Subject: a small companion robot for the desk

Hello,

We make well-finished electronic desk accessories and sell them through specialist dealers. We would like a cube-shaped companion robot that stands still, shows its mood as two eyes on a round screen, listens and talks. It is set up from a phone over Wi-Fi. We expect to sell 1,500 a year.

It has to fit under a monitor, so no more than 80 mm wide, 55 mm deep and 75 mm high. Dealers post them singly, so please stay under 170 g. The lit face should be at least 30 mm across, and in a dark room only the eyes should show. We want plain, parallel sides, with no screw in sight from the front, top or sides, and no joint across the top or sides.

It runs indoors on 5 V from a USB-C phone charger, and should take about 1 W in ordinary use, silently. Voices should carry both ways at 1 m. Owners must be able to cut the microphones by hand and trust that they are off. It must pass the usual radio and static-discharge tests for home electronics. It needs no protection against water.

People will handle it in the shop. Allow for a finger pressing the screen with 50 N, a thumb pressing the back with 100 N, and 20 N to push the USB plug in. A dealer should be able to change a speaker or circuit board with hand tools.

This is a premium product: finish comes before the last saving, but it must still be sensible to make in small lots.

We assemble and test in our own workshop. Our regular suppliers cover circuit boards, plastics and rubber moulding, casting, sheet metal, turning and milling, metal profiles, 3D printing, foams and tapes, plating, painting and anodising.

Regards,
Product manager

## Design

**What the brief decides**

Nothing has to move except a mute control, so this is a packaging job. The awkward demands pull against each other: plain parallel sides and a premium feel suggest metal, while Wi-Fi needs a way out. Sound needs openings, but the front should stay clean. The loads are 50 N on the screen, 100 N on the back and 20 N at the socket.

I start with the face. A 1.28 inch round LCD would light 32.5 mm and meet the size, but its backlight glows grey in a dark room. A 1.39 inch AMOLED lights 35.3 mm, and its black pixels are off. I buy it laminated to a 43 mm strengthened lens.

**A tube, with a core that slides in**

A moulded tube needs draft: at 1 degree over 46 mm, each side leans by 0.8 mm and is no longer parallel. Two half shells put a joint on the sides. Milling the body from solid starts with 7.0 x 6.5 x 4.6 cm x 2.7 g/cm3 = 565 g of aluminium, to leave about 60 g. So I take an extruded tube of 6063-T6, sawn to length. A year's bodies are only 69 m of finished length, so one short run covers them.

The outside is 70 x 65 mm and the wall 2 mm. A 3 mm wall would add about 25 g and use up all the room between the 145 g estimate and the limit. Outside, front recess and front chamfer are milled in one set-up, which keeps the 0.6 mm rim even. The front plate is milled from the same alloy. Both are bead-blasted and anodised black in one batch, so they match.

The rear is closed by a PC-ABS cover. It is the radio's window, and it holds every opening: socket, mute, reset, speaker and microphones. The price is that sound and radio leave at the back while the user sits in front.

Almost everything else hangs on a moulded carrier that enters from the front. In depth, plate, tape and flange take 4 mm, an open bay for plugs and the screen's flex 16, the speaker cup 18, the space behind it 6 and the cover 2: 46 in all. The main board lies flat near the floor, so USB socket, mute switch and reset sit on its rear edge. An upright board behind the screen would leave them some 30 mm short of the cover.

**Holding the tube from the rear**

Four M2 screws from the rear pull the cover's bosses on to brass inserts in the carrier's posts. At 0.05 N m each gives 0.05 / (0.2 x 0.002) = 125 N. The tube is caught between the carrier's flange and the cover.

If the bosses seat hard and the cover's rim also seats hard, the tolerances decide which one really touches, and the tube may rattle. I put eight crush ribs, 0.5 mm high, on the rim and let them give 0.25 mm. With 0.2 mm of scatter either way the crush stays between 0.05 and 0.45 mm, so the bosses always seat. I estimate 26 N a corner from the ribs, against 20 N from the plug. At 0.05 mm of crush that falls to about 5 N, so the ribs need more crush, or the parts less scatter, before release.

The core must not go in wrongly. Two side ribs in the tube are 3 mm high where the others are 1.5, and they stop the speaker box if the core is upside down. A screw port 7 mm off centre in the floor meets the carrier's shelf if the core comes from the wrong end. That port also takes the earth screw, so static on the tube has a path to board ground. The front plate has none of its own, so a contact from it to the tube must be worked out before the static test.

**The screen under a finger**

The lens sits flush on a closed ring of 0.2 mm tape. For 50 N at its centre over a 10 mm fingertip, a 1 mm glass disc on a 20 mm radius sees (3 x 50 / 2π) x (1.22 ln 4 + 1) = 64 MPa, which is modest beside the 400 MPa or so of surface compression in chemically strengthened glass. It bends by about 0.2 mm. The foam cushion stands 0.3 mm behind the panel, so it works only in a knock.

The plate's ledge under the lens is 0.8 mm thick and overhangs the plate tape by 1.8 mm. With all 50 N on 10 mm of ledge, the stress is 6 x 5 x 1.8 / 0.8² = 84 MPa, against a yield of about 170.

Two pins place the plate on the carrier with 0.15 mm of play each way, but the tube's recess sets its 0.1 mm seam. The flange has 0.3 mm all round, more than those two together, so the carrier never fights the plate.

**Sound, and a thumb on the grille**

A 28 mm, 8 ohm speaker fires through 37 holes of 2 mm. Its cup holds π x 12.9² x 20.4 = 10.7 cm3, about 9 with the speaker in. A 1 mm bleed hole under damping mesh lets the pressure follow the weather. The foam gasket goes from 3 to 2 mm as the cover closes.

A plain 2 mm PC-ABS panel 61 mm across would bow about 2.5 mm under 100 N. Four posts on the speaker box therefore stand 0.3 mm behind the cover. If they took everything, the box's plate would see 50 N x 12 mm / (33.4 x 1.6² / 6) = 42 MPa. PC-ABS yields near 50. With the thumb over the two posts on one side, 73 N goes that way and makes it 62 MPa, so the plate must grow from 1.6 to about 2 mm, which gives 40, and then be tested.

The microphones sit 40 mm apart on their own strip. It floats on rubber grommets, and each microphone has a foam seal to its port. The mute slider works a real switch that cuts and grounds their supply, so software can't overrule it.

**Making the plastics**

Carrier, speaker box, cover and slider are injection moulded in PC-ABS. Printing would avoid the tools, but the cover is a visible face, and all four rely on repeatable small fits. The carrier's board bosses stand across the main draw, so its mould has one slide from above. The wall facing that slide is tapered to release it. Plate tape and foams are die-cut. The lens tape narrows to 1.0 mm, so it is laser-cut.

**Power and leads**

The panel takes 0.4 W and the radio about 0.5 W. With 1 W over 0.012 m² of tube at 10 W/m²K, the case warms by about 8 K, and no fan is needed. A loud peak takes 3.7 W, or about 0.74 A. A phone charger gives that; a weak computer port may not.

The screen's tail is 50 mm long with a service loop, so it can be latched and tested before the lens goes down. Speaker, antenna and microphone leads also have loops.

**Assembly and service**

Inserts go into the carrier, then the board and its four screws. Cushion, plate tape, front plate, lens tape and screen follow. The leads are plugged in with the speaker box held behind the carrier, then the box is screwed on. The core slides into the tube, the earth tag is screwed down from behind, and slider, cover, case screws and feet finish it.

A dealer opens the four case screws, unplugs the microphone lead from the cover, frees the earth screw and slides out the core. Two more screws release the speaker box, so that the leads can be unplugged; the speaker comes out once its gasket is peeled off. The main board lifts out once the screen's flex is unlatched and its own four screws are undone.

**Check against the brief**

- Size: met, 70 x 47.5 x 67 mm over mute nub and feet.
- Mass: 145 g estimated against 170; to be weighed.
- Lit face: met, 35.3 mm. Dark face: to be tested.
- Parallel sides, no screws or joints there: met.
- 5 V: met. About 1 W: to be measured. Silent, without a fan: met.
- Finger, 50 N: met by calculation for glass and plate; the display behind the glass is to be tested.
- Thumb, 100 N: missed off centre by the sum above; the thicker plate isn't in the model yet, and is to be tested. The core may also creep forward by 0.25 mm, or 0.45 at the worst tolerances, before the cover's rim lands on the tube.
- Plug, 20 N: not shown at the least crush, where the two lower corners give about 10 N; to be tested with the changed ribs, as the rib force is an estimate.
- Voices at 1 m, Wi-Fi range, radio and static tests: to be tested. Rear microphones near a rear speaker also rely on echo cancelling.
- Microphone cut-off: met.
- Speaker and boards changed with hand tools: met, but crushed ribs don't fully recover, so a reopened unit may need a new cover. The taped screen is harder to change.
- Volume: the processes suit 1,500 a year. Cost: not costed.

One weakness comes with the low mass. A push at screen height tips the body at about 1.4 N x 18.5 / 34.5 = 0.75 N, so it takes a light touch, and a hand must steady it for the plug. This stays open: the rear feet can move back only about 2 mm before their pockets meet the cover's recess, which gives about 0.8 N, so the buyer must say whether that will do.

design.py (build123d, millimetres) builds the pieces and their assembly, and ends with product, the parts list, where each made piece names the folder of its shop programs. Its other words: bodies: what moves as one, the first standing still; joins: how the copies of a body hold; joints: a tree, each at 0 in the pose drawn; holds_by: the pair that keeps a setting, or hand, or load; flexible: thin and springy; stops: copies that meet at the end of a range; cables: drawn only; order: each copy with the way it comes from, and how far; show: about six seconds of the product at work; in_place: wound, tied or threaded where it sits; yearly: how many are made in a year; spec: the ratings, loads, sizes and flows of such a product. Part 1 of 2:

FILE: design.py
"""Cube desktop companion: an aluminium sleeve with a round screen, round a moulded core that slides in from the front.

Case pieces are drawn as seen from behind: x to the right, y up from the middle, z from the front toward the rear.
Boards are drawn with their parts on +z.
"""
import math

from build123d import *


# Sleeve
WIDTH, HEIGHT, DEPTH, CORNER = 70, 65, 46, 9
RIM, EDGE, SEAM = 0.6, 0.3, 0.1  # rim round the plates, its chamfer, the gap inside it
WALL = 2
RIB_W, RIB_H, RIB_PITCH, RIB_ROOT = 1.6, 1.5, 28, 0.4  # two guide ribs inside each wall
KEY_Y, KEY_H = -17, 3  # the lower side ribs are taller, and stop a core that is upside down
EARTH_X, EARTH_W, EARTH_MOUTH, EARTH_END = 7, 4.6, 60, 39.5  # earth screw's port, off centre, so it stops a core from the wrong end
EARTH_CUT_L, EARTH_CUT_W, EARTH_SINK = 13, 10, 0.4  # room for the earth tag behind the port
LEAD, BREAK = 0.3, 0.1  # lead-in chamfers, broken edges
DEEP_DRAFT, DRAFT = 0.6, 1.5  # degrees on deep and on short moulded faces

# Feet
LIFT, FOOT_D, FOOT_PITCH_X, FOOT_PITCH_Z = 2, 7, 48, 30
FOOT_POCKET_D, FOOT_SINK = 7.3, 0.5

# Front plate and screen
LENS_D, LENS_SEAM, LENS_BEVEL = 43, 0.15, 0.15
EYE_W, EYE_H, EYE_GAP, EYE_R, EYE_CUT, GLOW_T = 12, 7.5, 6, 1.3, 2, 0.1
PLATE_T, TAPE_T, LENS_T = 2, 0.2, 1
PANEL_D, PANEL_T, PANEL_PLAY = 37.6, 0.9, 0.4
CHIN_W, CHIN_Y, CHIN_R = 10.4, -19.7, 1.3  # ledge for the panel's driver chip
FLEX_W, FLEX_T, FLEX_R, FLEX_Y, FLEX_LAP = 9.5, 0.15, 1.6, -19, 0.6  # 18-way flex at 0.5 pitch
LOOP_Y, LOOP_R, TIP_L, TIP_T = 0, 2.3, 8, 0.3  # its service loop, which makes the tail 50 long, and its stiffened tip
DOWEL_D, DOWEL_PLAY, DOWEL_HOLE_DEPTH = 2, 0.3, 1.2  # pins that locate the front plate
DOWELS = [(-27, 13), (27, 13)]
TAPE_INSET, TAPE_BORE, TAPE_HOLE = 1, 42, 3
CUSHION_D, CUSHION_BORE, CUSHION_T = 30, 22, 0.5  # a foam ring that catches the panel in a knock
CUSHION_PLAY = 0.3  # it stands clear, so the lens tape bears only the screen's weight, 0.2 kPa

# Carrier
FLANGE_T, FLANGE_PLAY, ROOT_R = 1.8, 0.3, 0.5
POST_X, POST_Y, POST_END = 28, 25.5, 38  # case screws on 56 x 51; depth at which the posts end
POST_D, POST_BORE, WEB_T = 7, 4.4, 2  # at their roots
INSERT_D, INSERT_L, INSERT_HOLE_DEPTH = 3, 4, 5.5  # heat-set insert M2 x 4
BOSS_D, BOSS_H, PILOT_D, SCREW_HOLE = 4.8, 6, 1.75, 2.4  # for 2.2 thread-forming screws
SHELF_Y, RAIL_T, ARCH_PLAY = -27.3, 1.4, 0.6  # board shelf, which arches over the sleeve's screw port
RAMP_W, RAMP_TOP, RAMP_DRAFT = 46, 29, 0.5  # drafted field of the wall, as wide as a side core with 1.1 of steel beside the bosses
PEG_D, PEG_PLAY, PEG_POST_D, PEG_PROUD = 1.5, 0.3, 2.8, 0.4  # pins that locate the main board
TENON_W, TENON_T, TENON_Y, TENON_PLAY = 4, 1.2, 13, 0.2  # locate the speaker box
SLOT_W, SLOT_H, SLOT_Y = 12, 3.6, -18.4  # way for the flex

# Main board: places are (x, distance behind the board's middle)
BOARD_W, BOARD_L, BOARD_T, BOARD_R, BOARD_MID, BOARD_TOP = 48, 37.6, 1.2, 1.5, 24.8, -19.7
TONGUE_W, TONGUE_L, TONGUE_R = 11, 1.1, 0.5  # carries the USB socket up to the cover
BOARD_SCREW_X, BOARD_SCREW_FRONT, BOARD_SCREW_REAR = 19.5, -14, 8
BOARD_PEGS = [(-BOARD_SCREW_X, 2), (BOARD_SCREW_X, -8)]
RADIO_AT, FLEX_SOCKET_AT, USB_AT = (7, 0.5), (0, -13.6), (0, 16.55)
MUTE_AT, RESET_AT, EARTH_AT = (19, 15.9), (-12, 15.9), (10, 14.3)  # 9.6 stay free between USB plug and mute nub
SPEAKER_SOCKET_AT, MIC_SOCKET_AT = (-13.2, -12.8), (13.2, -12.8)  # a finger comes straight down on each

# Parts on the boards
RADIO_W, RADIO_L, RADIO_T, RADIO_H, RADIO_LAND = 18, 19.2, 0.8, 3.2, 1.1  # ESP32-S3-WROOM-1U
UFL_AT, UFL_D, UFL_H, UFL_ROOM = (6, 7.14), 2, 1.25, 5  # U.FL jack on the module
UFL_PLUG_D, UFL_PLUG_H, UFL_RISE, UFL_TAIL, UFL_TAIL_W = 2.8, 2, 0.4, 4, 1.3  # U.FL plug
USB_W, USB_H, USB_L, USB_MOUTH_W, USB_MOUTH_H, USB_DEEP = 8.94, 3.2, 7.3, 8.34, 2.56, 6.2  # USB Type-C receptacle
USB_TONGUE_W, USB_TONGUE_T, USB_TONGUE_L = 6.69, 0.7, 4.45  # USB Type-C receptacle
FPC_W, FPC_L, FPC_H, FPC_DEEP, FPC_GRIP = 12.1, 2.8, 5, 3.5, 0.04  # upright flex socket
SH_PITCH, SH_ENDS, SH_L, SH_H, SH_SHIFT, SH_WALL = 1, 2, 2.9, 4.25, 0.45, 0.45  # JST SH top-entry socket
SH_FLOOR, SH_GRIP, SH_KEY, SH_TIGHT = 1.25, 2, 0.5, 0.04  # JST SH plug
SWITCH_W, SWITCH_L, SWITCH_H, LEVER_W, LEVER_L, TRAVEL = 9, 3.6, 3.5, 1.5, 2, 2  # JS102011SAQN slide switch
LEVER_ROOT = 1  # how far the lever runs inside the switch
RESET_W, RESET_L, RESET_H, BUTTON_W, BUTTON_L, BUTTON_H = 3.5, 2.9, 1.4, 1.7, 0.65, 1  # EVQ-P7 side-push switch
TAG_D, TAG_HOLE, TAG_T, TAG_L, TAG_W, TAG_EYE = 4.8, 2.7, 0.3, 10, 2.5, 1.2  # solder tag M2.5 on the earth lead

# Speaker box
BOX_T, BOX_PLAY, BOX_BOTTOM, BOX_TOP, BOX_R, BOX_ROOT_R = 1.6, 0.5, -14.7, 18.7, 1, 0.4
SPEAKER_Y, CUP_BORE, CUP_DEPTH, CUP_R = 2, 26.4, 18, 1  # closed back of 9 cm3
RING_D, SPEAKER_PLAY, GASKET_BORE = 31.6, 0.15, 25
GASKET_T, GASKET_GAP = 3, 2  # speaker gasket, free and fitted
VENT_D, MESH_D, MESH_T = 1, 5, 0.2  # bleed hole in the cup's floor, under a mesh that passes air but damps sound
STOP_D, STOP_R, STOP_PLAY = 2.4, 18.5, 0.3  # four posts that back the grille against a thumb
WIRE_D, GAP_W, GROOVE_W, GROOVE_END = 0.7, 4, 1.6, 20.5  # speaker wires; the open gap in the ring and the groove that they lie in
BLOCK_L, BLOCK_W = 5, 3  # foam block that shuts the gap
CLIP_W, CLIP_T, CLIP_H, CLIP_GAP = 4, 1.2, 6, 1.2
ANTENNA_W, ANTENNA_L, ANTENNA_T, ANTENNA_AT = 7, 20, 0.2, (20.5, 3)
FEED_W, FEED_L, FEED_H, NOTCH_W, NOTCH_H = 2, 3, 1, 3, 4.5  # antenna's solder joint; ways for the two leads
SPEAKER_D, SPEAKER_H, SPEAKER_RIM, SPEAKER_RIM_H, SPEAKER_SHEET = 28, 5, 2, 0.6, 0.5
SPEAKER_TRAY, SPEAKER_FLOOR, SPEAKER_CUP, SPEAKER_VENT = 2.6, 22, 13.5, 2.2

# Microphone board
MIC_W, MIC_L, MIC_T, MIC_Y, MIC_PITCH = 48, 10, 1.6, 23.5, 40
MIC_SCREW_X, MIC_HOLE = 10.5, 0.5
SEAL_D, SEAL_BORE, SEAL_T = 9, 3, 2
GROMMET_D, GROMMET_HOLE, GROMMET_BORE, GROMMET_GROOVE, GROMMET_H = 9, 6, 4, 1.5, 4.5  # the board floats on two of these
MIC_BOSS_H, MIC_PILOT_D, MIC_PILOT_DEPTH = 4.3, 1.6, 4.6  # the cover's bosses pass through them and limit their squeeze

# Rear cover and mute slider
COVER_T, COVER_PLAY, COVER_BOSS_D, COVER_ROOT_R, HEAD_BORE, HEAD_FLOOR = 2, 0.2, 7, 0.3, 4.6, 1.8
CRUSH_H, CRUSH_L, CRUSH_ANGLE, CRUSH_INSET = 0.5, 1.4, 45, 1.2  # two crush ribs at each corner of the cover, drawn as moulded
CRUSH = 0.25  # the ribs give so much on the sleeve's ledge as the bosses seat on the inserts, which holds the sleeve without play
COVER_RIB_T, COVER_RIB_H, LEDGE_H, LEDGE_PLAY = 1.25, 2, 3, 0.25
GRILLE_HOLE, GRILLE_PITCH, GRILLE_RINGS, PORT_D, PORT_CONE, PINHOLE_D = 2, 3.6, 3, 1, 0.8, 1.2
USB_HOLE_W, USB_HOLE_H, RELIEF_W, RELIEF_H, RELIEF_R, RELIEF_DEPTH = 9.4, 3.6, 13, 7, 1.5, 0.9  # USB Type-C plug and its grip
NUB_W, NUB_H, NUB_R, NUB_PROUD, NUB_PLAY = 4.4, 3.6, 0.8, 1.5, 0.3
FLUTES, FLUTE_PITCH, FLUTE_DEPTH = 3, 1.1, 0.35  # grip on the nub
OVERTRAVEL = 0.4  # at each end of the slot, so that the switch always reaches its detent
SLIDER_W, SLIDER_H, SLIDER_T, SLIDER_PLAY, LEVER_PLAY = 10, 5.8, 1, 0.25, 0.1

# Depths from the front face, and other places that follow
CARRIER_Z = PLATE_T + TAPE_T
FRONT_RECESS = CARRIER_Z + FLANGE_T
POST_TOP = POST_END - CARRIER_Z
COVER_Z = DEPTH - COVER_T
COVER_REACH = COVER_Z - POST_END
REAR_RECESS = COVER_T + CRUSH_H - CRUSH
FLOOR_Y = WALL - HEIGHT / 2
EARTH_Y = FLOOR_Y + EARTH_W / 2
EARTH_CUT_Y = FLOOR_Y - EARTH_SINK + EARTH_CUT_W / 2
ARCH_R = EARTH_W / 2 + ARCH_PLAY
SEAT_D, SEAT_DEPTH = LENS_D + 2 * LENS_SEAM, LENS_T + TAPE_T
PANEL_BACK = LENS_T + PANEL_T
CUSHION_FLOOR = PANEL_BACK + CUSHION_PLAY + CUSHION_T
BOARD_SEAT = BOARD_TOP - BOARD_T
TIP_Y, TIP_Z = BOARD_TOP + FPC_H - FPC_DEEP, BOARD_MID + FLEX_SOCKET_AT[1]
USB_Y, LEVER_Y = BOARD_TOP + USB_H / 2, BOARD_TOP + SWITCH_H / 2
SPEAKER_Z = COVER_Z - GASKET_GAP
CUP_FRONT = POST_END - CUP_DEPTH
MIC_MID = COVER_Z - MIC_BOSS_H / 2
SLIDER_Z = COVER_Z - SLIDER_PLAY - SLIDER_T
TERMINAL_R, TERMINAL_PITCH = (SPEAKER_FLOOR + SPEAKER_CUP) / 4, SPEAKER_CUP * 0.2
CORNER_POSTS = [(sx * POST_X, sy * POST_Y) for sx in (-1, 1) for sy in (-1, 1)]
SIDE_POSTS = [(sx * POST_X, 0) for sx in (-1, 1)]
BOARD_SCREWS = [(sx * BOARD_SCREW_X, along) for sx in (-1, 1) for along in (BOARD_SCREW_FRONT, BOARD_SCREW_REAR)]
MIC_SCREWS = [(sx * MIC_SCREW_X, MIC_Y) for sx in (-1, 1)]
MIC_PORTS = [(sx * MIC_PITCH / 2, MIC_Y) for sx in (-1, 1)]
FEET = [(sx * FOOT_PITCH_X / 2, DEPTH / 2 + sz * FOOT_PITCH_Z / 2) for sx in (-1, 1) for sz in (-1, 1)]
UP = (Align.CENTER, Align.CENTER, Align.MIN)
DOWN = (Align.CENTER, Align.CENTER, Align.MAX)


def outline(inset):
    """Width, height and corner radius of the body's outline, so far inside it."""
    return WIDTH - 2 * inset, HEIGHT - 2 * inset, CORNER - inset


def level(y):
    """The level plane at that height, facing up; its own y runs toward the front."""
    return Plane((0, y, 0), x_dir=(1, 0, 0), z_dir=(0, 1, 0))


def roots(part, z):
    """The edges where bosses, ribs and walls rise from the flat at z."""
    flats = [f for f in part.faces().filter_by(Plane.XY) if abs(f.center().Z - z) < 1e-6]
    return [e for f in flats for w in f.inner_wires() for e in w.edges()]


def panel_shape(play=0):
    """The round panel with its chin, grown by play."""
    with BuildSketch() as shape:
        Circle(PANEL_D / 2 + play)
        with Locations((0, CHIN_Y / 2)):
            RectangleRounded(CHIN_W + 2 * play, -CHIN_Y + 2 * play, CHIN_R + play)
    return shape.sketch


def sleeve_section(stock=0):
    """The extruded section: a rounded tube with eight ribs and an open screw port, and so much stock on its outside."""
    w, h, r = outline(WALL)
    with BuildSketch() as hollow:
        RectangleRounded(w, h, r)
        with GridLocations(RIB_PITCH, h, 2, 2):
            SlotOverall(2 * RIB_H, RIB_W, rotation=90, mode=Mode.SUBTRACT)
        for y, height in ((RIB_PITCH / 2, RIB_H), (KEY_Y, KEY_H)):
            with Locations((-w / 2, y), (w / 2, y)):
                SlotOverall(2 * height, RIB_W, mode=Mode.SUBTRACT)
        with Locations((EARTH_X, FLOOR_Y)):
            SlotOverall(2 * EARTH_W, EARTH_W, rotation=90, mode=Mode.SUBTRACT)
        with Locations((EARTH_X, EARTH_Y)):
            Circle(PILOT_D / 2)
            flare = EARTH_W * math.tan(math.radians(EARTH_MOUTH / 2))
            Polygon((0, 0), (flare, EARTH_W), (-flare, EARTH_W), align=None)
        on_wall = lambda a, b, half, other: abs(abs(a) - half) < 1e-6 and abs(b) < other - r - RIB_W
        on_lips = lambda v: abs(v.X - EARTH_X) < EARTH_W / 2 - RIB_ROOT and EARTH_Y + RIB_ROOT < v.Y < 0
        fillet([v for v in hollow.vertices() if on_wall(v.X, v.Y, w / 2, h / 2) or on_wall(v.Y, v.X, h / 2, w / 2) or on_lips(v)], RIB_ROOT)
    with BuildSketch() as section:
        RectangleRounded(*outline(-stock))
        add(hollow.sketch, mode=Mode.SUBTRACT)
    return section.sketch


def make_sleeve():
    section = sleeve_section()
    with BuildPart() as sleeve:
        extrude(section, amount=DEPTH, dir=(0, 0, 1))
        chamfer([e for f in sleeve.faces().filter_by(Plane.XY) for e in f.outer_wire().edges()], EDGE)
        with BuildSketch():  # recess for the front plate and the carrier's flange
            RectangleRounded(*outline(RIM))
        extrude(amount=FRONT_RECESS, mode=Mode.SUBTRACT)
        with BuildSketch(Plane.XY.offset(DEPTH)):  # recess on whose floor the rear cover's crush ribs bear
            RectangleRounded(*outline(RIM))
        extrude(amount=-REAR_RECESS, mode=Mode.SUBTRACT)
        with BuildSketch(Plane.XY.offset(EARTH_END)):  # the screw port is cut back
            with Locations((EARTH_X, EARTH_CUT_Y)):
                SlotOverall(EARTH_CUT_L, EARTH_CUT_W)
        extrude(amount=DEPTH - EARTH_END, mode=Mode.SUBTRACT)
        with BuildSketch(level(-HEIGHT / 2)):  # pockets for the feet
            with Locations(*[(x, -z) for x, z in FEET]):
                Circle(FOOT_POCKET_D / 2)
        extrude(amount=FOOT_SINK, mode=Mode.SUBTRACT)
    return sleeve.part


def make_front_plate():
    opening = panel_shape(PANEL_PLAY)
    with BuildPart() as plate:
        with BuildSketch():
            RectangleRounded(*outline(RIM + SEAM))
        extrude(amount=PLATE_T)
        chamfer(plate.edges().group_by(Axis.Z)[-1], LEAD)
        with BuildSketch():  # lens seat
            Circle(SEAT_D / 2)
        extrude(amount=SEAT_DEPTH, mode=Mode.SUBTRACT)
        chamfer(plate.edges().group_by(Axis.Z)[0], BREAK)
        extrude(opening, amount=PLATE_T, dir=(0, 0, 1), mode=Mode.SUBTRACT)  # opening for the panel
        with Locations(*[(x, y, PLATE_T) for x, y in DOWELS]):
            CounterSinkHole(DOWEL_D / 2, DOWEL_D / 2 + LEAD, DOWEL_HOLE_DEPTH, 90)
    return plate.part


def make_lens():
    with BuildPart() as lens:
        Cylinder(LENS_D / 2, LENS_T, align=UP)
        chamfer(lens.edges().filter_by(GeomType.CIRCLE).group_by(Axis.Z)[0], LENS_BEVEL)
    return lens.part


def make_panel():
    shape = panel_shape()
    with BuildPart() as panel:
        extrude(shape, amount=PANEL_T, dir=(0, 0, 1))
    return panel.part


def make_right_eye():
    """The field that the bought screen lights for one eye, drawn where it appears; it is light, and nothing is made or fitted for it."""
    with BuildPart() as eye:
        with BuildSketch() as shape:
            with Locations((EYE_GAP / 2 + EYE_W / 2, 0)):
                Rectangle(EYE_W, EYE_H)
            inner_top = shape.vertices().group_by(Axis.X)[0].sort_by(Axis.Y)[-1]
            chamfer(inner_top, EYE_CUT)
            fillet([v for v in shape.vertices() if v.Y < 0 or v.X > EYE_GAP / 2 + EYE_W / 2], EYE_R)
        extrude(amount=-GLOW_T)
    return eye.part


def make_left_eye():
    return mirror(make_right_eye(), Plane.YZ)


def make_panel_flex():
    """Leaves the back of the panel, passes the carrier's wall, rises in a loop and comes down into its socket."""
    down = TIP_Z - PANEL_BACK
    up = down - 2 * LOOP_R
    with BuildPart() as flex:
        with BuildSketch(Plane.YZ):
            with BuildLine():
                FilletPolyline((FLEX_Y + FLEX_R + FLEX_LAP, FLEX_T / 2), (FLEX_Y, FLEX_T / 2), (FLEX_Y, up), (LOOP_Y, up), radius=FLEX_R)
                ThreePointArc((LOOP_Y, up), (LOOP_Y + LOOP_R, up + LOOP_R), (LOOP_Y, down))
                Line((LOOP_Y, down), (TIP_Y + TIP_L / 2, down))
                offset(amount=FLEX_T / 2)
            make_face()
            with Locations((TIP_Y + TIP_L / 2, down)):
                Rectangle(TIP_L, TIP_T)
        extrude(amount=FLEX_W / 2, both=True)
    return flex.part


def make_lens_tape():
    """A closed ring of double-sided tape."""
    opening = panel_shape(PANEL_PLAY)
    with BuildPart() as tape:
        with BuildSketch():
            Circle(LENS_D / 2)
            add(opening, mode=Mode.SUBTRACT)
        extrude(amount=TAPE_T)
    return tape.part


def make_plate_tape():
    """Double-sided tape between front plate and carrier."""
    with BuildPart() as tape:
        with BuildSketch():
            RectangleRounded(*outline(RIM + SEAM + TAPE_INSET))
            Circle(TAPE_BORE / 2, mode=Mode.SUBTRACT)
            with Locations(*DOWELS):
                Circle(TAPE_HOLE / 2, mode=Mode.SUBTRACT)
        extrude(amount=TAPE_T)
    return tape.part


def pad(d, bore, t):
    """A disc or ring of even thickness."""
    with BuildPart() as disc:
        with BuildSketch():
            Circle(d / 2)
            if bore:
                Circle(bore / 2, mode=Mode.SUBTRACT)
        extrude(amount=t)
    return disc.part


def make_panel_cushion():
    return pad(CUSHION_D, CUSHION_BORE, CUSHION_T)


def make_speaker_gasket():
    return pad(RING_D, GASKET_BORE, GASKET_T)


def make_microphone_seal():
    return pad(SEAL_D, SEAL_BORE, SEAL_T)


def make_gap_seal():
    with BuildPart() as block:
        Box(BLOCK_L, BLOCK_W, GASKET_T, align=UP)
    return block.part


def make_foot():
    return pad(FOOT_D, 0, LIFT + FOOT_SINK)


def cored_hole(d, depth):
    """The room of a moulded hole that runs down from z = 0, with its draft and lead-in."""
    slope = math.tan(math.radians(DEEP_DRAFT))
    with BuildPart() as room:
        with BuildSketch(Plane.XZ):
            Polygon((0, 0), (0, -depth), (d / 2 - (depth - LEAD) * slope, -depth), (d / 2, -LEAD), (d / 2 + LEAD, 0), align=None)
        revolve(axis=Axis.Z)
    return room.part


def on_shelf(x, along):
    """A place on the main board, in the carrier's level planes."""
    return x, CARRIER_Z - BOARD_MID - along


def board_pilots():
    """The four holes for the board's screws, through bosses and shelf."""
    hole = cored_hole(PILOT_D, BOARD_SEAT - SHELF_Y + WEB_T / 2)
    return [level(BOARD_SEAT).location * Pos(*on_shelf(*p)) * hole for p in BOARD_SCREWS]


def ramp_field(top):
    """Outline of the side core that forms the board's bosses; it widens from the shelf up to top."""
    half, flare = RAMP_W / 2, (top - SHELF_Y) * math.tan(math.radians(RAMP_DRAFT))
    with BuildSketch() as field:
        Polygon((-half, SHELF_Y), (half, SHELF_Y), (half + flare, top), (-half - flare, top), align=None)
    return field.sketch


def carrier_ramp():
    """The wall above the shelf thins toward the top, as draft for that side core."""
    field = ramp_field(RAMP_TOP)
    with BuildPart() as ramp:
        with BuildSketch(Plane.YZ):
            rise = (RAMP_TOP - SHELF_Y) * math.tan(math.radians(DEEP_DRAFT))
            Polygon((SHELF_Y, FLANGE_T), (RAMP_TOP, FLANGE_T), (SHELF_Y, FLANGE_T + rise), align=None)
        extrude(amount=POST_X, both=True)
        extrude(field, amount=POST_TOP, dir=(0, 0, 1), mode=Mode.INTERSECT)
    return ramp.part


def make_carrier():
    """Front wall, six hollow posts tied by two webs, and the board's shelf."""
    back, ramp = Plane.XY.offset(FLANGE_T), carrier_ramp()
    pilots, box_pilot, insert_hole = board_pilots(), cored_hole(PILOT_D, BOSS_H + BOX_T), cored_hole(INSERT_D, INSERT_HOLE_DEPTH)
    with BuildPart() as carrier:
        with BuildSketch():  # flange
            RectangleRounded(*outline(RIM + FLANGE_PLAY))
        extrude(amount=FLANGE_T, taper=DRAFT)
        chamfer(carrier.edges().group_by(Axis.Z)[-1], LEAD)
        with BuildSketch(back):  # corner posts
            with Locations(*CORNER_POSTS):
                Circle(POST_D / 2)
        extrude(amount=POST_TOP - FLANGE_T, taper=DEEP_DRAFT)
        with BuildSketch(back):  # side posts
            with Locations(*SIDE_POSTS):
                Circle(POST_D / 2)
        extrude(amount=POST_TOP - FLANGE_T - BOSS_H, taper=DEEP_DRAFT)
        with BuildSketch(Plane.XY.offset(POST_TOP - BOSS_H)):  # their screw bosses
            with Locations(*SIDE_POSTS):
                Circle(BOSS_D / 2)
        extrude(amount=BOSS_H, taper=DEEP_DRAFT)
        with BuildSketch(back):  # webs
            with Locations(*SIDE_POSTS):
                Rectangle(WEB_T, 2 * POST_Y)
        extrude(amount=POST_TOP - FLANGE_T, taper=DEEP_DRAFT)
        with BuildSketch(back):  # shelf
            with Locations((0, SHELF_Y)):
                Rectangle(2 * POST_X - WEB_T, WEB_T)
        extrude(amount=POST_TOP - FLANGE_T, taper=DEEP_DRAFT)
        with BuildSketch(back):  # its arch
            with Locations((EARTH_X, EARTH_Y)):
                Circle(ARCH_R + WEB_T)
            split(bisect_by=level(SHELF_Y))
        extrude(amount=POST_TOP - FLANGE_T, taper=DEEP_DRAFT)
        fillet(roots(carrier, FLANGE_T), ROOT_R)
        add(ramp)
        with BuildSketch(back):
            with Locations((EARTH_X, EARTH_Y)):
                Circle(ARCH_R)
        extrude(amount=POST_TOP, taper=-DEEP_DRAFT, mode=Mode.SUBTRACT)

        with BuildSketch(level(SHELF_Y)):  # bosses and rails under the board
            with Locations(*[on_shelf(*p) for p in BOARD_SCREWS]):
                Circle(BOSS_D / 2)
            with Locations(*[on_shelf(*p) for p in BOARD_PEGS]):
                Circle(PEG_POST_D / 2)
        extrude(amount=BOARD_SEAT - SHELF_Y, taper=DEEP_DRAFT)
        with BuildSketch(level(SHELF_Y)):
            with Locations(*[on_shelf(sx * BOARD_SCREW_X, (BOARD_SCREW_FRONT + BOARD_SCREW_REAR) / 2) for sx in (-1, 1)]):
                Rectangle(RAIL_T, BOARD_SCREW_REAR - BOARD_SCREW_FRONT)
        extrude(amount=BOARD_SEAT - SHELF_Y, taper=DEEP_DRAFT)
        with Locations(level(BOARD_SEAT)):
            with Locations(*[on_shelf(*p) for p in BOARD_PEGS]):
                Cylinder(PEG_D / 2, BOARD_T + PEG_PROUD, align=UP)
        chamfer(carrier.edges(Select.LAST).filter_by(GeomType.CIRCLE).group_by(Axis.Y)[-1], LEAD)
        add(pilots, mode=Mode.SUBTRACT)

        with Locations(*[(x, TENON_Y, POST_TOP) for x, _ in SIDE_POSTS]):  # tenons for the speaker box
            Box(TENON_T, TENON_W, BOX_T, align=UP)
        chamfer(carrier.edges().group_by(Axis.Z)[-1], LEAD)
        with Locations(*DOWELS):  # pins for the front plate
            Cylinder((DOWEL_D - DOWEL_PLAY) / 2, TAPE_T + DOWEL_HOLE_DEPTH - LEAD, align=DOWN)
        chamfer(carrier.edges().group_by(Axis.Z)[0], LEAD)

        for posts, cap in ((CORNER_POSTS, INSERT_HOLE_DEPTH), (SIDE_POSTS, BOSS_H + BOX_T)):  # posts cored from the front
            with BuildSketch():
                with Locations(*posts):
                    Circle(POST_BORE / 2)
            extrude(amount=POST_TOP - cap, taper=DEEP_DRAFT, mode=Mode.SUBTRACT)
        with Locations(*[(x, y, POST_TOP) for x, y in CORNER_POSTS]):
            add(insert_hole, mode=Mode.SUBTRACT)
        with Locations(*[(x, y, POST_TOP) for x, y in SIDE_POSTS]):
            add(box_pilot, mode=Mode.SUBTRACT)
        with BuildSketch():  # pocket for the cushion
            Circle(CUSHION_D / 2 + PANEL_PLAY)
        extrude(amount=CUSHION_FLOOR - CARRIER_Z, taper=DRAFT, mode=Mode.SUBTRACT)
        with BuildSketch():  # slot for the flex
            with Locations((0, SLOT_Y)):
                RectangleRounded(SLOT_W, SLOT_H, BOX_R)
        extrude(amount=2 * FLANGE_T, taper=DRAFT, mode=Mode.SUBTRACT)
    return carrier.part


def make_speaker_box():
    """A bridge across the carrier with the speaker's cup; it also carries the antenna."""
    half = WIDTH / 2 - WALL - RIB_H - BOX_PLAY
    rear, rim = Plane.XY.offset(BOX_T), SPEAKER_Z - POST_END
    with BuildPart() as box:
        with BuildSketch() as plate:
            with Locations((0, BOX_BOTTOM)):
                Rectangle(2 * half, BOX_TOP - BOX_BOTTOM, align=(Align.CENTER, Align.MIN))
                with GridLocations(2 * ANTENNA_AT[0], 0, 2, 1):  # notches for the leads of speaker and antenna
                    Rectangle(NOTCH_W, 2 * NOTCH_H, mode=Mode.SUBTRACT)
            fillet(plate.vertices(), BOX_R)
        extrude(amount=BOX_T)
        chamfer(box.edges().group_by(Axis.Z)[-1], LEAD)
        with BuildSketch():  # cup
            with Locations((0, SPEAKER_Y)):
                Circle(CUP_BORE / 2 + BOX_T)
        extrude(amount=-CUP_DEPTH, taper=DRAFT)
        fillet(box.edges().group_by(Axis.Z)[0], CUP_R + BOX_T)
        with BuildSketch(rear):  # ring round the speaker
            with Locations((0, SPEAKER_Y)):
                Circle(RING_D / 2)
        extrude(amount=rim - BOX_T, taper=DRAFT)
        with BuildSketch(rear):  # stops behind the grille
            with Locations((0, SPEAKER_Y)):
                with PolarLocations(STOP_R, 4, 45):
                    Circle(STOP_D / 2)
        extrude(amount=COVER_REACH - BOX_T - STOP_PLAY, taper=DRAFT)
        with BuildSketch():  # fingers that keep the leads against the cup
            with Locations((0, SPEAKER_Y)):
                with PolarLocations(CUP_BORE / 2 + BOX_T + CLIP_GAP + CLIP_T / 2, 2):
                    Rectangle(CLIP_T, CLIP_W)
        extrude(amount=-CLIP_H, taper=DEEP_DRAFT)
        fillet(roots(box, 0) + roots(box, BOX_T), BOX_ROOT_R)
        with BuildSketch(Plane.XY.offset(rim)):
            with Locations((0, SPEAKER_Y)):
                Circle(CUP_BORE / 2)
        extrude(amount=-(rim + CUP_DEPTH - BOX_T), taper=DRAFT, mode=Mode.SUBTRACT)
        fillet(box.edges(Select.LAST).filter_by(GeomType.CIRCLE).group_by(Axis.Z)[0], CUP_R)
        with Locations((0, SPEAKER_Y, rim)):  # the speaker's seat
            CounterSinkHole(SPEAKER_D / 2 + SPEAKER_PLAY, SPEAKER_D / 2 + SPEAKER_PLAY + LEAD, SPEAKER_RIM_H + SPEAKER_SHEET, 90)
        with Locations((0, SPEAKER_Y, -CUP_DEPTH)):  # bleed hole
            Cylinder(VENT_D / 2, BOX_T, align=UP, mode=Mode.SUBTRACT)
        for width, floor in ((GAP_W, BOX_T), (GROOVE_W, BOX_T - WIRE_D)):  # the speaker's lead is laid in from the rear, plug and all
            with Locations((-GROOVE_END / 2, SPEAKER_Y, floor)):
                Box(GROOVE_END, width, rim, align=UP, mode=Mode.SUBTRACT)
        with BuildSketch():  # screw holes and mortises
            with Locations(*SIDE_POSTS):
                Circle(SCREW_HOLE / 2)
            with Locations(*[(x, TENON_Y) for x, _ in SIDE_POSTS]):
                Rectangle(TENON_T + 2 * TENON_PLAY, TENON_W + 2 * TENON_PLAY)
        extrude(amount=BOX_T, mode=Mode.SUBTRACT)
    return box.part


def make_rear_cover():
    """Plastic, so that radio passes; all openings of the case are in it."""
    outside, pilot = Plane.XY.offset(COVER_T), cored_hole(MIC_PILOT_D, MIC_PILOT_DEPTH)
    with BuildPart() as cover:
        with BuildSketch():
            RectangleRounded(*outline(RIM + COVER_PLAY))
        extrude(amount=COVER_T, taper=DRAFT)
        chamfer(cover.edges().group_by(Axis.Z)[0], LEAD)
        with BuildSketch():  # bosses that seat on the carrier's posts and their inserts
            with Locations(*CORNER_POSTS):
                Circle(COVER_BOSS_D / 2)
        extrude(amount=-COVER_REACH, taper=DRAFT)
        for place, size in (((-POST_X, 0), (COVER_RIB_T, 2 * POST_Y)), ((POST_X, 0), (COVER_RIB_T, 2 * POST_Y)), ((0, -POST_Y), (2 * POST_X - HEAD_BORE, COVER_RIB_T))):
            with BuildSketch():  # stiffening ribs
                with Locations(place):
                    Rectangle(*size)
            extrude(amount=-COVER_RIB_H, taper=DEEP_DRAFT)
        with BuildSketch():  # ledge under the board's tongue
            with Locations((0, BOARD_SEAT - LEDGE_PLAY - COVER_RIB_T / 2)):
                Rectangle(TONGUE_W, COVER_RIB_T)
        extrude(amount=-LEDGE_H, taper=DEEP_DRAFT)
        with BuildSketch():  # bosses for the microphone board's grommets
            with Locations(*MIC_SCREWS):
                Circle(GROMMET_BORE / 2)
        extrude(amount=-MIC_BOSS_H, taper=DEEP_DRAFT)
        fillet(roots(cover, 0), COVER_ROOT_R)
        w, h, r = outline(CRUSH_INSET)
        root = CRUSH_H * math.tan(math.radians(CRUSH_ANGLE / 2))
        for face, across, along in ((Plane.XZ, h, w), (Plane.YZ, w, h)):  # crush ribs across the rim, where each corner's arc ends
            with BuildSketch(*[face.offset(side * (across - CRUSH_L) / 2) for side in (-1, 1)]):
                with GridLocations(along - 2 * r, 0, 2, 1):
                    Polygon((-root, 0), (0, -CRUSH_H), (root, 0), align=None)
            extrude(amount=CRUSH_L / 2, both=True)
        with Locations(*[Pos(x, y, -MIC_BOSS_H) * Rot(180, 0, 0) for x, y in MIC_SCREWS]):
            add(pilot, mode=Mode.SUBTRACT)
        with BuildSketch(outside):  # wells for the screw heads
            with Locations(*CORNER_POSTS):
                Circle(HEAD_BORE / 2)
        extrude(amount=-(COVER_T + COVER_REACH - HEAD_FLOOR), taper=DEEP_DRAFT, mode=Mode.SUBTRACT)
        with Locations(*[(x, y, -COVER_REACH) for x, y in CORNER_POSTS]):
            Cylinder(SCREW_HOLE / 2, HEAD_FLOOR, align=UP, mode=Mode.SUBTRACT)
        with BuildSketch(outside):  # relief for the USB plug's grip
            with Locations((USB_AT[0], USB_Y)):
                RectangleRounded(RELIEF_W, RELIEF_H, RELIEF_R)
        extrude(amount=-RELIEF_DEPTH, taper=DRAFT, mode=Mode.SUBTRACT)
        with BuildSketch():  # USB opening, slider slot and speaker grille
            with Locations((USB_AT[0], USB_Y)):
                SlotOverall(USB_HOLE_W, USB_HOLE_H)
            with Locations((MUTE_AT[0], LEVER_Y)):
                RectangleRounded(NUB_W + TRAVEL + 2 * OVERTRAVEL, NUB_H + 2 * NUB_PLAY, NUB_R)
            with Locations((0, SPEAKER_Y)):
                Circle(GRILLE_HOLE / 2)
                for ring in range(1, GRILLE_RINGS + 1):
                    with PolarLocations(ring * GRILLE_PITCH, 6 * ring):
                        Circle(GRILLE_HOLE / 2)
        extrude(amount=COVER_T, mode=Mode.SUBTRACT)
        with Locations(*[(x, y, COVER_T) for x, y in MIC_PORTS]):  # microphone ports
            CounterSinkHole(PORT_D / 2, PORT_D / 2 + PORT_CONE, COVER_T, 90)
        with Locations((RESET_AT[0], BOARD_TOP + RESET_H / 2, COVER_T)):  # reset pinhole
            CounterSinkHole(PINHOLE_D / 2, PINHOLE_D / 2 + LEAD, COVER_T, 90)
    return cover.part


def make_mute_slider():
    """Its flange is trapped between switch and cover, and a square pocket takes the lever."""
    with BuildPart() as slider:
        with BuildSketch():
            RectangleRounded(SLIDER_W, SLIDER_H, NUB_R)
        extrude(amount=SLIDER_T, taper=DRAFT)
        with BuildSketch(Plane.XY.offset(SLIDER_T)):
            RectangleRounded(NUB_W, NUB_H, NUB_R)
        extrude(amount=SLIDER_PLAY + COVER_T + NUB_PROUD, taper=DEEP_DRAFT)
        fillet(roots(slider, SLIDER_T), SLIDER_PLAY)
        chamfer(slider.edges().group_by(Axis.Z)[-1], LEAD)
        with BuildSketch(Plane.XZ):  # flutes for the fingertip
            with Locations((0, DEPTH + NUB_PROUD - SLIDER_Z)):
                with GridLocations(FLUTE_PITCH, 0, FLUTES, 1):
                    RegularPolygon(FLUTE_DEPTH, 4)
        extrude(amount=NUB_H, both=True, mode=Mode.SUBTRACT)
        with BuildSketch():
            Rectangle(LEVER_W + 2 * LEVER_PLAY, LEVER_W + 2 * LEVER_PLAY)
        extrude(amount=LEVER_L + LEAD, mode=Mode.SUBTRACT)
        chamfer(slider.faces().sort_by(Axis.Z)[0].inner_wires()[0].edges(), LEAD)
    return slider.part


def make_main_board():
    """The bare board; its rear edge, with the tongue, is at -y."""
    with BuildPart() as board:
        with BuildSketch() as shape:
            with Locations((0, TONGUE_L / 2)):
                RectangleRounded(BOARD_W, BOARD_L - TONGUE_L, BOARD_R)
            with Locations((USB_AT[0], -BOARD_L / 2)):
                Rectangle(TONGUE_W, 2 * TONGUE_L, align=(Align.CENTER, Align.MIN))
            fillet([v for v in shape.vertices() if abs(v.X - USB_AT[0]) < TONGUE_W], TONGUE_R)
            with Locations(*[(x, -along) for x, along in BOARD_SCREWS]):
                Circle(SCREW_HOLE / 2, mode=Mode.SUBTRACT)
            with Locations(*[(x, -along) for x, along in BOARD_PEGS]):
                Circle((PEG_D + PEG_PLAY) / 2, mode=Mode.SUBTRACT)
        extrude(amount=BOARD_T)
    return board.part


def make_microphone_board():
    """The bare strip; each microphone listens through a hole in it."""
    with BuildPart() as board:
        with BuildSketch():
            RectangleRounded(MIC_W, MIC_L, BOARD_R)
            with GridLocations(2 * MIC_SCREW_X, 0, 2, 1):
                Circle(GROMMET_HOLE / 2, mode=Mode.SUBTRACT)
            with GridLocations(MIC_PITCH, 0, 2, 1):
                Circle(MIC_HOLE / 2, mode=Mode.SUBTRACT)
        extrude(amount=MIC_T)
    return board.part


# Bought parts inside the case
def make_radio_module():
    with BuildPart() as module:
        Box(RADIO_W, RADIO_L, RADIO_T, align=UP)
        with BuildSketch(Plane.XY.offset(RADIO_T)):  # shield can, cut back round the jack
            Rectangle(RADIO_W - 2 * RADIO_LAND, RADIO_L - 2 * RADIO_LAND)
            with Locations(UFL_AT):
                Rectangle(UFL_ROOM, UFL_ROOM, mode=Mode.SUBTRACT)
        extrude(amount=RADIO_H - RADIO_T)
        with Locations((*UFL_AT, RADIO_T)):
            Cylinder(UFL_D / 2, UFL_H, align=UP)
    return module.part


def make_antenna_plug():
    with BuildPart() as plug:
        Cylinder(UFL_PLUG_D / 2, UFL_PLUG_H, align=UP)
        with Locations((0, 0, UFL_PLUG_H)):  # crimp tail
            Box(UFL_TAIL, UFL_TAIL_W, UFL_TAIL_W, align=(Align.MIN, Align.CENTER, Align.MAX))
        Cylinder(UFL_D / 2, UFL_H - UFL_RISE, align=UP, mode=Mode.SUBTRACT)
    return plug.part


def make_antenna():
    with BuildPart() as antenna:
        with BuildSketch():
            RectangleRounded(ANTENNA_W, ANTENNA_L, BOX_R)
        extrude(amount=ANTENNA_T)
        with Locations((0, -ANTENNA_L / 2 + FEED_L, ANTENNA_T)):
            Box(FEED_W, FEED_L, FEED_H, align=UP)
    return antenna.part


def make_usb_socket():
    with BuildPart() as socket:
        mouth = Plane((0, -USB_L / 2, USB_H / 2), x_dir=(1, 0, 0), z_dir=(0, 1, 0))
        with BuildSketch(mouth):
            SlotOverall(USB_W, USB_H)
        extrude(amount=USB_L)
        with BuildSketch(mouth):
            SlotOverall(USB_MOUTH_W, USB_MOUTH_H)
        extrude(amount=USB_DEEP, mode=Mode.SUBTRACT)
        with BuildSketch(mouth.offset(USB_DEEP)):
            Rectangle(USB_TONGUE_W, USB_TONGUE_T)
        extrude(amount=-USB_TONGUE_L)
    return socket.part


def make_flex_socket():
    """Upright, with its latch shut, which clips the flex against the contacts."""
    with BuildPart() as socket:
        Box(FPC_W, FPC_L, FPC_H, align=UP)
        with Locations((0, 0, FPC_H)):
            Box(FLEX_W + BREAK, TIP_T - FPC_GRIP, FPC_DEEP, align=DOWN, mode=Mode.SUBTRACT)
        chamfer(socket.faces().sort_by(Axis.Z)[-1].inner_wires()[0].edges(), LEAD)
    return socket.part


def sh_cavity(ways, tight=0):
    """The keyed hollow of a JST SH socket; its plug is a little thicker, and holds by friction."""
    with BuildSketch() as cavity:
        with Locations((0, SH_SHIFT)):
            Rectangle(ways * SH_PITCH + SH_ENDS - 2 * SH_WALL, SH_L - 2 * SH_WALL + tight)
        with Locations(*[(s * (ways * SH_PITCH / 2 + SH_ENDS / 2 - SH_WALL), SH_SHIFT - SH_L / 2 + SH_WALL) for s in (-1, 1)]):
            Rectangle(2 * SH_KEY, 2 * SH_KEY, mode=Mode.SUBTRACT)
    return cavity.sketch


def sh_socket(ways):
    cavity = Plane.XY.offset(SH_FLOOR) * sh_cavity(ways)
    with BuildPart() as socket:
        with Locations((0, SH_SHIFT)):
            Box(ways * SH_PITCH + SH_ENDS, SH_L, SH_H, align=UP)
        extrude(cavity, amount=SH_H, dir=(0, 0, 1), mode=Mode.SUBTRACT)
    return socket.part


def sh_plug(ways):
    nose = Plane.XY.offset(SH_FLOOR) * sh_cavity(ways, SH_TIGHT)
    with BuildPart() as plug:
        extrude(nose, amount=SH_H - SH_FLOOR, dir=(0, 0, 1))
        with Locations((0, SH_SHIFT, SH_H)):
            Box(ways * SH_PITCH + SH_ENDS, SH_L, SH_GRIP, align=UP)
    return plug.part


def make_speaker_socket():
    return sh_socket(2)


def make_speaker_plug():
    return sh_plug(2)


def make_microphone_socket():
    return sh_socket(4)


def make_microphone_plug():
    return sh_plug(4)


def make_mute_switch():
    with BuildPart() as switch:
        Box(SWITCH_W, SWITCH_L, SWITCH_H, align=UP)
        with Locations((0, -SWITCH_L / 2, SWITCH_H / 2)):
            Box(LEVER_W + TRAVEL, LEVER_ROOT, LEVER_W, align=(Align.CENTER, Align.MIN, Align.CENTER), mode=Mode.SUBTRACT)
    return switch.part


def make_switch_lever():
    with BuildPart() as lever:
        with Locations((0, -SWITCH_L / 2 + LEVER_ROOT, SWITCH_H / 2)):
            Box(LEVER_W, LEVER_ROOT + LEVER_L, LEVER_W, align=(Align.CENTER, Align.MAX, Align.CENTER))
    return lever.part


def make_reset_switch():
    with BuildPart() as switch:
        Box(RESET_W, RESET_L, RESET_H, align=UP)
        with Locations((0, -RESET_L / 2, RESET_H / 2)):
            Box(BUTTON_W, BUTTON_L, BUTTON_H, align=(Align.CENTER, Align.MAX, Align.CENTER))
    return switch.part


def make_earth_tag():
    with BuildPart() as tag:
        with BuildSketch():
            Circle(TAG_D / 2)
            with Locations((TAG_L / 2, 0)):
                SlotOverall(TAG_L, TAG_W)
            Circle(TAG_HOLE / 2, mode=Mode.SUBTRACT)
            with Locations((TAG_L - TAG_W / 2, 0)):
                Circle(TAG_EYE / 2, mode=Mode.SUBTRACT)
        extrude(amount=TAG_T)
    return tag.part


def make_grommet():
    flange = (GROMMET_H - GROMMET_GROOVE) / 2
    with BuildPart() as grommet:
        with Locations(*[(0, 0, s * (GROMMET_H - flange) / 2) for s in (-1, 1)]):
            Cylinder(GROMMET_D / 2, flange)
        fillet(grommet.edges().filter_by(GeomType.CIRCLE), 0.4 * flange)
        Cylinder(GROMMET_HOLE / 2, GROMMET_GROOVE)
        Hole(GROMMET_BORE / 2)
        fillet(grommet.edges(Select.LAST).filter_by(GeomType.CIRCLE), LEAD)
    return grommet.part


def make_vent_mesh():
    return pad(MESH_D, 0, MESH_T)


def make_speaker_basket():
    a, b, g, t = SPEAKER_D / 2 - SPEAKER_RIM - 0.8, SPEAKER_FLOOR / 2, -SPEAKER_RIM_H, SPEAKER_SHEET
    with BuildPart() as basket:
        with BuildSketch(Plane.XZ):  # sheet, pressed to a tray with a flat rim
            with BuildLine():
                Polyline((0, -SPEAKER_TRAY), (b, -SPEAKER_TRAY), (a, g), (SPEAKER_D / 2, g), (SPEAKER_D / 2, g - t), (a + t, g - t),
                         (b + 0.4, -SPEAKER_TRAY - t), (0, -SPEAKER_TRAY - t), close=True)
            make_face()
        revolve(axis=Axis.Z)
        with PolarLocations(TERMINAL_R, 6):
            Hole(SPEAKER_VENT / 2)
        with Locations((0, 0, -SPEAKER_H)):  # the magnet in its cup
            Cylinder(SPEAKER_CUP / 2, SPEAKER_H - SPEAKER_TRAY, align=UP)
        fillet(basket.edges().group_by(Axis.Z)[0], t)
    return basket.part


def make_speaker_cone():
    a, g, c = SPEAKER_D / 2 - SPEAKER_RIM, -SPEAKER_RIM_H, SPEAKER_CUP * 0.36
    roll, low, film = 0.07 * SPEAKER_D, -SPEAKER_TRAY + 0.6, 0.25
    with BuildPart() as cone:
        with BuildSketch(Plane.XZ):  # rim, roll, cone and dome
            with BuildLine():
                for up in (0, film):
                    Line((a - 0.02, g + up), (a - 0.8, g + up))
                    ThreePointArc((a - 0.8, g + up), (a - 0.8 - roll / 2, g + up + 0.1 * roll), (a - 0.8 - roll, g + up))
                    Line((a - 0.8 - roll, g + up), (c, low + up))
                    ThreePointArc((c, low + up), (c / 2, low + up + 0.19 * c), (0, low + up + 0.25 * c))
                Line((a - 0.02, g), (a - 0.02, g + film))
                Line((0, low + 0.25 * c), (0, low + 0.25 * c + film))
            make_face()
        revolve(axis=Axis.Z)
    return cone.part


def make_speaker_rim():
    with BuildPart() as rim:
        Cylinder(SPEAKER_D / 2, SPEAKER_RIM_H, align=DOWN)
        Hole(SPEAKER_D / 2 - SPEAKER_RIM)
    return rim.part


def make_speaker_terminals():
    wide, floor = (SPEAKER_FLOOR - SPEAKER_CUP) / 2 - 0.6, -SPEAKER_TRAY - SPEAKER_SHEET
    with BuildPart() as terminals:
        with Locations((0, -TERMINAL_R, floor)):
            Box(SPEAKER_CUP * 0.38, wide, 0.6, align=DOWN)
        with Locations(*[(s * TERMINAL_PITCH / 2, -TERMINAL_R, floor - 0.6) for s in (-1, 1)]):  # solder
            Cylinder(TERMINAL_PITCH * 0.4, 0.2, align=DOWN)
    return terminals.part


def pan_screw(d, length, head_d, head_h, tip_d, tip_l):
    """A pan-head screw with a cross recess."""
    with BuildPart() as screw:
        with BuildSketch(Plane.XZ) as half:
            Polygon((0, -length), (tip_d / 2, -length), (d / 2, tip_l - length), (d / 2, 0), (head_d / 2, 0), (head_d / 2, head_h), (0, head_h), align=None)
            fillet(half.vertices().sort_by_distance((head_d / 2, head_h))[0], head_h / 2)
        revolve(axis=Axis.Z)
        with BuildSketch(Plane.XY.offset(head_h)):
            Rectangle(d, d / 4)
            Rectangle(d / 4, d)
        extrude(amount=-head_h * 0.6, mode=Mode.SUBTRACT)
    return screw.part


def make_case_screw():
    return pan_screw(2, 6, 4, 1.6, 1.5, 0.25)  # ISO 7045 M2 x 6


def make_tapping_screw():
    return pan_screw(2.2, 8, 4.2, 1.8, 0.4, 1.75)  # thread-forming, 2.2 x 8


def make_flange_screw():
    plain = pan_screw(2, 4, 3.6, 1.7, 1.4, 0.5)  # thread-forming, 2 x 4
    with BuildPart() as screw:
        add(plain)
        Cylinder(GROMMET_HOLE / 2, 0.5, align=UP)  # flange
    return screw.part


def make_insert():
    with BuildPart() as insert:
        Cylinder(INSERT_D / 2, INSERT_L, align=DOWN)
        Hole(2 / 2)  # M2
    return insert.part


# Frames: the case, the top of the main board, the parts side of the microphone board, the speaker's rim
CASE = Plane((0, -DEPTH / 2, LIFT + HEIGHT / 2), x_dir=(-1, 0, 0), z_dir=(0, 1, 0)).location
ON_BOARD = CASE * Pos(0, BOARD_TOP, BOARD_MID) * Rot(-90, 0, 0)
ON_STRIP = CASE * Pos(0, MIC_Y, MIC_MID - MIC_T / 2) * Rot(0, 180, 0)
SPEAKER = CASE * Pos(0, SPEAKER_Y, SPEAKER_Z) * Rot(0, 0, -90)


def deep(z, x=0, y=0):
    """A place in the case, z behind its front face."""
    return CASE * Pos(x, y, z)


def on_board(at):
    return ON_BOARD * Pos(at[0], -at[1])

ANTENNA_PLUG = on_board(RADIO_AT) * Pos(*UFL_AT, RADIO_T + UFL_RISE)
SPEAKER_SOCKET, MIC_SOCKET, STRIP_SOCKET = on_board(SPEAKER_SOCKET_AT), on_board(MIC_SOCKET_AT), ON_STRIP * Rot(0, 0, 180)
EARTH_TAG = deep(EARTH_END, EARTH_X, EARTH_Y) * Rot(0, 0, 180)

if __name__ == "__main__":
    tapping, case_screw, insert, foot, seal = make_tapping_screw(), make_case_screw(), make_insert(), make_foot(), make_microphone_seal()
    mic_socket, mic_plug, grommet, flange_screw = make_microphone_socket(), make_microphone_plug(), make_grommet(), make_flange_screw()
    assembly = Compound(children=[
        CASE * make_sleeve(),  # Sleeve-1
        CASE * make_front_plate(),  # Front plate-1
        CASE * make_lens(),  # Lens-1
        deep(LENS_T) * make_panel(),  # Panel-1
        CASE * make_left_eye(),  # Left eye-1
        CASE * make_right_eye(),  # Right eye-1
        deep(PANEL_BACK) * make_panel_flex(),  # Panel flex-1
        deep(LENS_T) * make_lens_tape(),  # Lens tape-1
        deep(PLATE_T) * make_plate_tape(),  # Plate tape-1
        deep(CUSHION_FLOOR - CUSHION_T) * make_panel_cushion(),  # Panel cushion-1
        deep(CARRIER_Z) * make_carrier(),  # Carrier-1
        *[deep(POST_END, x, y) * insert for x, y in CORNER_POSTS],  # Insert
        ON_BOARD * Pos(0, 0, -BOARD_T) * make_main_board(),  # Main board-1
        *[on_board(at) * tapping for at in BOARD_SCREWS],  # Board screw
        on_board(RADIO_AT) * make_radio_module(),  # Radio module-1
        on_board(USB_AT) * make_usb_socket(),  # USB socket-1
        on_board(FLEX_SOCKET_AT) * make_flex_socket(),  # Flex socket-1
        on_board(MUTE_AT) * make_mute_switch(),  # Mute switch-1
        on_board(MUTE_AT) * Pos(-TRAVEL / 2, 0) * make_switch_lever(),  # Switch lever-1
        on_board(RESET_AT) * make_reset_switch(),  # Reset switch-1
        EARTH_TAG * make_earth_tag(),  # Earth tag-1
        EARTH_TAG * Pos(0, 0, TAG_T) * tapping,  # Earth screw-1
        SPEAKER_SOCKET * make_speaker_socket(),  # Speaker socket-1
        SPEAKER_SOCKET * make_speaker_plug(),  # Speaker plug-1
        *[place * mic_socket for place in (MIC_SOCKET, STRIP_SOCKET)],  # Microphone socket
        *[place * mic_plug for place in (MIC_SOCKET, STRIP_SOCKET)],  # Microphone plug
        ANTENNA_PLUG * make_antenna_plug(),  # Antenna plug-1
        deep(POST_END) * make_speaker_box(),  # Speaker box-1
        *[deep(POST_END + BOX_T, x, y) * tapping for x, y in SIDE_POSTS],  # Box screw
        SPEAKER * make_speaker_basket(),  # Speaker basket-1
        SPEAKER * make_speaker_cone(),  # Speaker cone-1
        SPEAKER * make_speaker_rim(),  # Speaker rim-1
        SPEAKER * make_speaker_terminals(),  # Speaker terminals-1
        deep(POST_END + BOX_T, -(SPEAKER_D + BLOCK_W) / 2 - SPEAKER_PLAY, SPEAKER_Y) * Rot(0, 0, 90) * make_gap_seal(),  # Gap seal-1
        deep(CUP_FRONT - MESH_T, 0, SPEAKER_Y) * make_vent_mesh(),  # Vent mesh-1
        deep(SPEAKER_Z, 0, SPEAKER_Y) * make_speaker_gasket(),  # Speaker gasket-1
        ON_STRIP * Pos(0, 0, -MIC_T) * make_microphone_board(),  # Microphone board-1
        *[deep(MIC_MID, x, y) * grommet for x, y in MIC_SCREWS],  # Grommet
        *[deep(COVER_Z - MIC_BOSS_H, x, y) * Rot(180, 0, 0) * flange_screw for x, y in MIC_SCREWS],  # Strip screw
        *[deep(MIC_MID + MIC_T / 2, x, y) * seal for x, y in MIC_PORTS],  # Microphone seal
        deep(POST_END + BOX_T, *ANTENNA_AT) * make_antenna(),  # Antenna-1
        deep(SLIDER_Z, MUTE_AT[0] - TRAVEL / 2, LEVER_Y) * make_mute_slider(),  # Mute slider-1
        deep(COVER_Z) * make_rear_cover(),  # Rear cover-1
        *[deep(POST_END + HEAD_FLOOR, x, y) * case_screw for x, y in CORNER_POSTS],  # Case screw
        *[deep(z, x, -HEIGHT / 2 - LIFT) * Rot(-90, 0, 0) * foot for x, z in FEET],  # Foot
    ])


def point(frame, x, y, z):
    return [round(v, 3) for v in (frame * Pos(x, y, z)).position]


def via(frame, at, heading):
    """A point of a lead and its heading there, both given in that frame."""
    way = ((frame * Pos(*heading)).position - frame.position).normalized()
    return ["case", point(frame, *at), [round(v, 3) for v in way]]


def copies(name, count):
    return [f"{name}-{k + 1}" for k in range(count)]


PLUG_TOP = SH_H + SH_GRIP
CLIP_X, CLIP_Z = CUP_BORE / 2 + BOX_T + CLIP_GAP / 2, POST_END - CLIP_H + 1.5
GROOVE_Z, LEAD_Y = POST_END + BOX_T - WIRE_D / 2, BOX_BOTTOM + NOTCH_H / 2
FEED_Y, FEED_Z = ANTENNA_AT[1] - ANTENNA_L / 2 + FEED_L / 2, POST_END + BOX_T + ANTENNA_T + FEED_H / 2
FROM_FRONT, FROM_REAR, FROM_ABOVE, FROM_BELOW = [0, -1, 0], [0, 1, 0], [0, 0, 1], [0, 0, -1]
SCREEN = "round AMOLED touch display 1.39 in, 454 x 454, laminated to a tinted, strengthened lens, 18-way flex, 5 V 0.4 W"
LOUDSPEAKER = "small loudspeaker 28 x 5, 8 ohm, 0.5 W"
SLIDE_SWITCH = "slide switch SPDT JS102011SAQN, right angle, 2 mm travel, 6 V 0.3 A"
ANTENNA = "adhesive flex antenna 2.4 GHz 20 x 7"
ANODISED, BLACK = "#1d1b1a anodised aluminium", "#1b1a1a plastic"

product = {
    "name": "Cube desktop companion robot",
    "yearly": 1500,
    "pieces": {
        "Sleeve": {"folder": "sleeve", "material": "aluminium 6063-T6", "finish": ANODISED},
        "Front plate": {"folder": "front_plate", "material": "aluminium 6063-T6", "finish": ANODISED},
        "Carrier": {"folder": "carrier", "material": "PC-ABS", "finish": BLACK},
        "Speaker box": {"folder": "speaker_box", "material": "PC-ABS", "finish": BLACK},
        "Rear cover": {"folder": "rear_cover", "material": "PC-ABS", "finish": BLACK},
        "Mute slider": {"folder": "mute_slider", "material": "PC-ABS", "finish": BLACK},
        "Main board": {"folder": "main_board", "material": "FR4", "finish": "green"},
        "Microphone board": {"folder": "microphone_board", "material": "FR4", "finish": "green"},
        "Lens tape": {"folder": "lens_tape", "material": "PET", "finish": "#050505 plastic"},
        "Plate tape": {"folder": "plate_tape", "material": "PET", "finish": "#050505 plastic"},
        "Panel cushion": {"folder": "panel_cushion", "material": "foam", "finish": "dark grey foam"},
        "Speaker gasket": {"folder": "speaker_gasket", "material": "foam", "finish": "dark grey foam"},
        "Microphone seal": {"folder": "microphone_seal", "material": "foam", "finish": "dark grey foam"},
        "Gap seal": {"folder": "gap_seal", "material": "foam", "finish": "dark grey foam"},
        "Foot": {"folder": "foot", "material": "rubber EPDM", "finish": "black rubber"},
        "Lens": {"bought": SCREEN, "material": "glass", "finish": "#060606 gloss", "grams": 3.5},
        "Panel": {"bought": SCREEN, "finish": "#050505 plastic", "grams": 2.5},
        # The eyes are no parts: they are the panel's light, drawn on the lens where it appears
        "Left eye": {"bought": SCREEN, "finish": "#ff7314 light", "grams": 0.01},
        "Right eye": {"bought": SCREEN, "finish": "#ff7314 light", "grams": 0.01},
        "Panel flex": {"bought": SCREEN, "material": "copper on polyimide", "finish": "#b86a14 plastic", "grams": 0.1, "flexible": True},
        "Radio module": {"bought": "Wi-Fi module ESP32-S3-WROOM-1U-N16R8, 3.3 V 0.5 W", "finish": "nickel", "grams": 2.5},
        "USB socket": {"bought": "USB-C socket TYPE-C-31-M-12, 16 pins, 5 V 3 A", "finish": "nickel", "grams": 0.8},
        "Flex socket": {"bought": "upright flex socket, 18 ways at 0.5 pitch, with locking clip", "finish": "beige plastic", "grams": 0.2},
        "Mute switch": {"bought": SLIDE_SWITCH, "finish": "nickel", "grams": 0.3},
        "Switch lever": {"bought": SLIDE_SWITCH, "finish": "black plastic", "grams": 0.02},
        "Reset switch": {"bought": "side-push tact switch EVQ-P7A01P, 12 V 50 mA", "finish": "nickel", "grams": 0.03},
        "Earth tag": {"bought": "solder tag M2.5, straight", "material": "brass, tinned", "finish": "tinned", "grams": 0.08},
        "Speaker socket": {"bought": "socket JST BM02B-SRSS-TB, 1 A", "finish": "beige plastic", "grams": 0.06},
        "Speaker plug": {"bought": "plug JST SHR-02V-S, 1 A", "finish": "white plastic", "grams": 0.04},
        "Microphone socket": {"bought": "socket JST BM04B-SRSS-TB, 1 A", "finish": "beige plastic", "grams": 0.09},
        "Microphone plug": {"bought": "plug JST SHR-04V-S, 1 A", "finish": "white plastic", "grams": 0.06},
        "Antenna": {"bought": ANTENNA, "finish": "black plastic", "grams": 0.2},
        "Antenna plug": {"bought": "coaxial plug U.FL, 50 ohm", "finish": "gold", "grams": 0.04},
        "Speaker basket": {"bought": LOUDSPEAKER, "material": "zinc steel", "finish": "zinc steel", "grams": 5.2},
        "Speaker cone": {"bought": LOUDSPEAKER, "material": "polyester film", "finish": "black", "grams": 0.16, "flexible": True},
        "Speaker rim": {"bought": LOUDSPEAKER, "material": "grey board", "finish": "grey", "grams": 0.08},
        "Speaker terminals": {"bought": LOUDSPEAKER, "material": "epoxy board with solder pads", "finish": "green", "grams": 0.03},
        "Vent mesh": {"bought": "self-adhesive damping mesh, 5 across, 160 rayl", "material": "polyester fabric", "finish": "black fabric", "grams": 0.01},
        "Grommet": {"bought": "rubber grommet for a 6 mm hole, 6 x 4, 1.5 mm panel", "material": "rubber", "finish": "black rubber", "grams": 0.23, "flexible": True},
        "Insert": {"bought": "INSERT M2x4"},
        "Case screw": {"bought": "ISO7045 M2x6", "finish": "blackened steel"},  # 0.05 N m gives 125 N each; its locking patch isn't drawn
        "Board screw": {"bought": "TAPPING 2.2x8"},
        "Box screw": {"bought": "TAPPING 2.2x8"},
        "Earth screw": {"bought": "TAPPING 2.2x8"},
        "Strip screw": {"bought": "thread-forming screw 2 x 4 with a flange of 6, cross recess", "material": "zinc steel", "finish": "zinc steel", "grams": 0.27,
                        "threads": [{"male": True, "d": 2, "pitch": -0.9, "from": [0, 0, 0], "to": [0, 0, -4]}]},
    },
    "bodies": {"case": ["Sleeve-1"], "slider": ["Mute slider-1", "Switch lever-1"]},
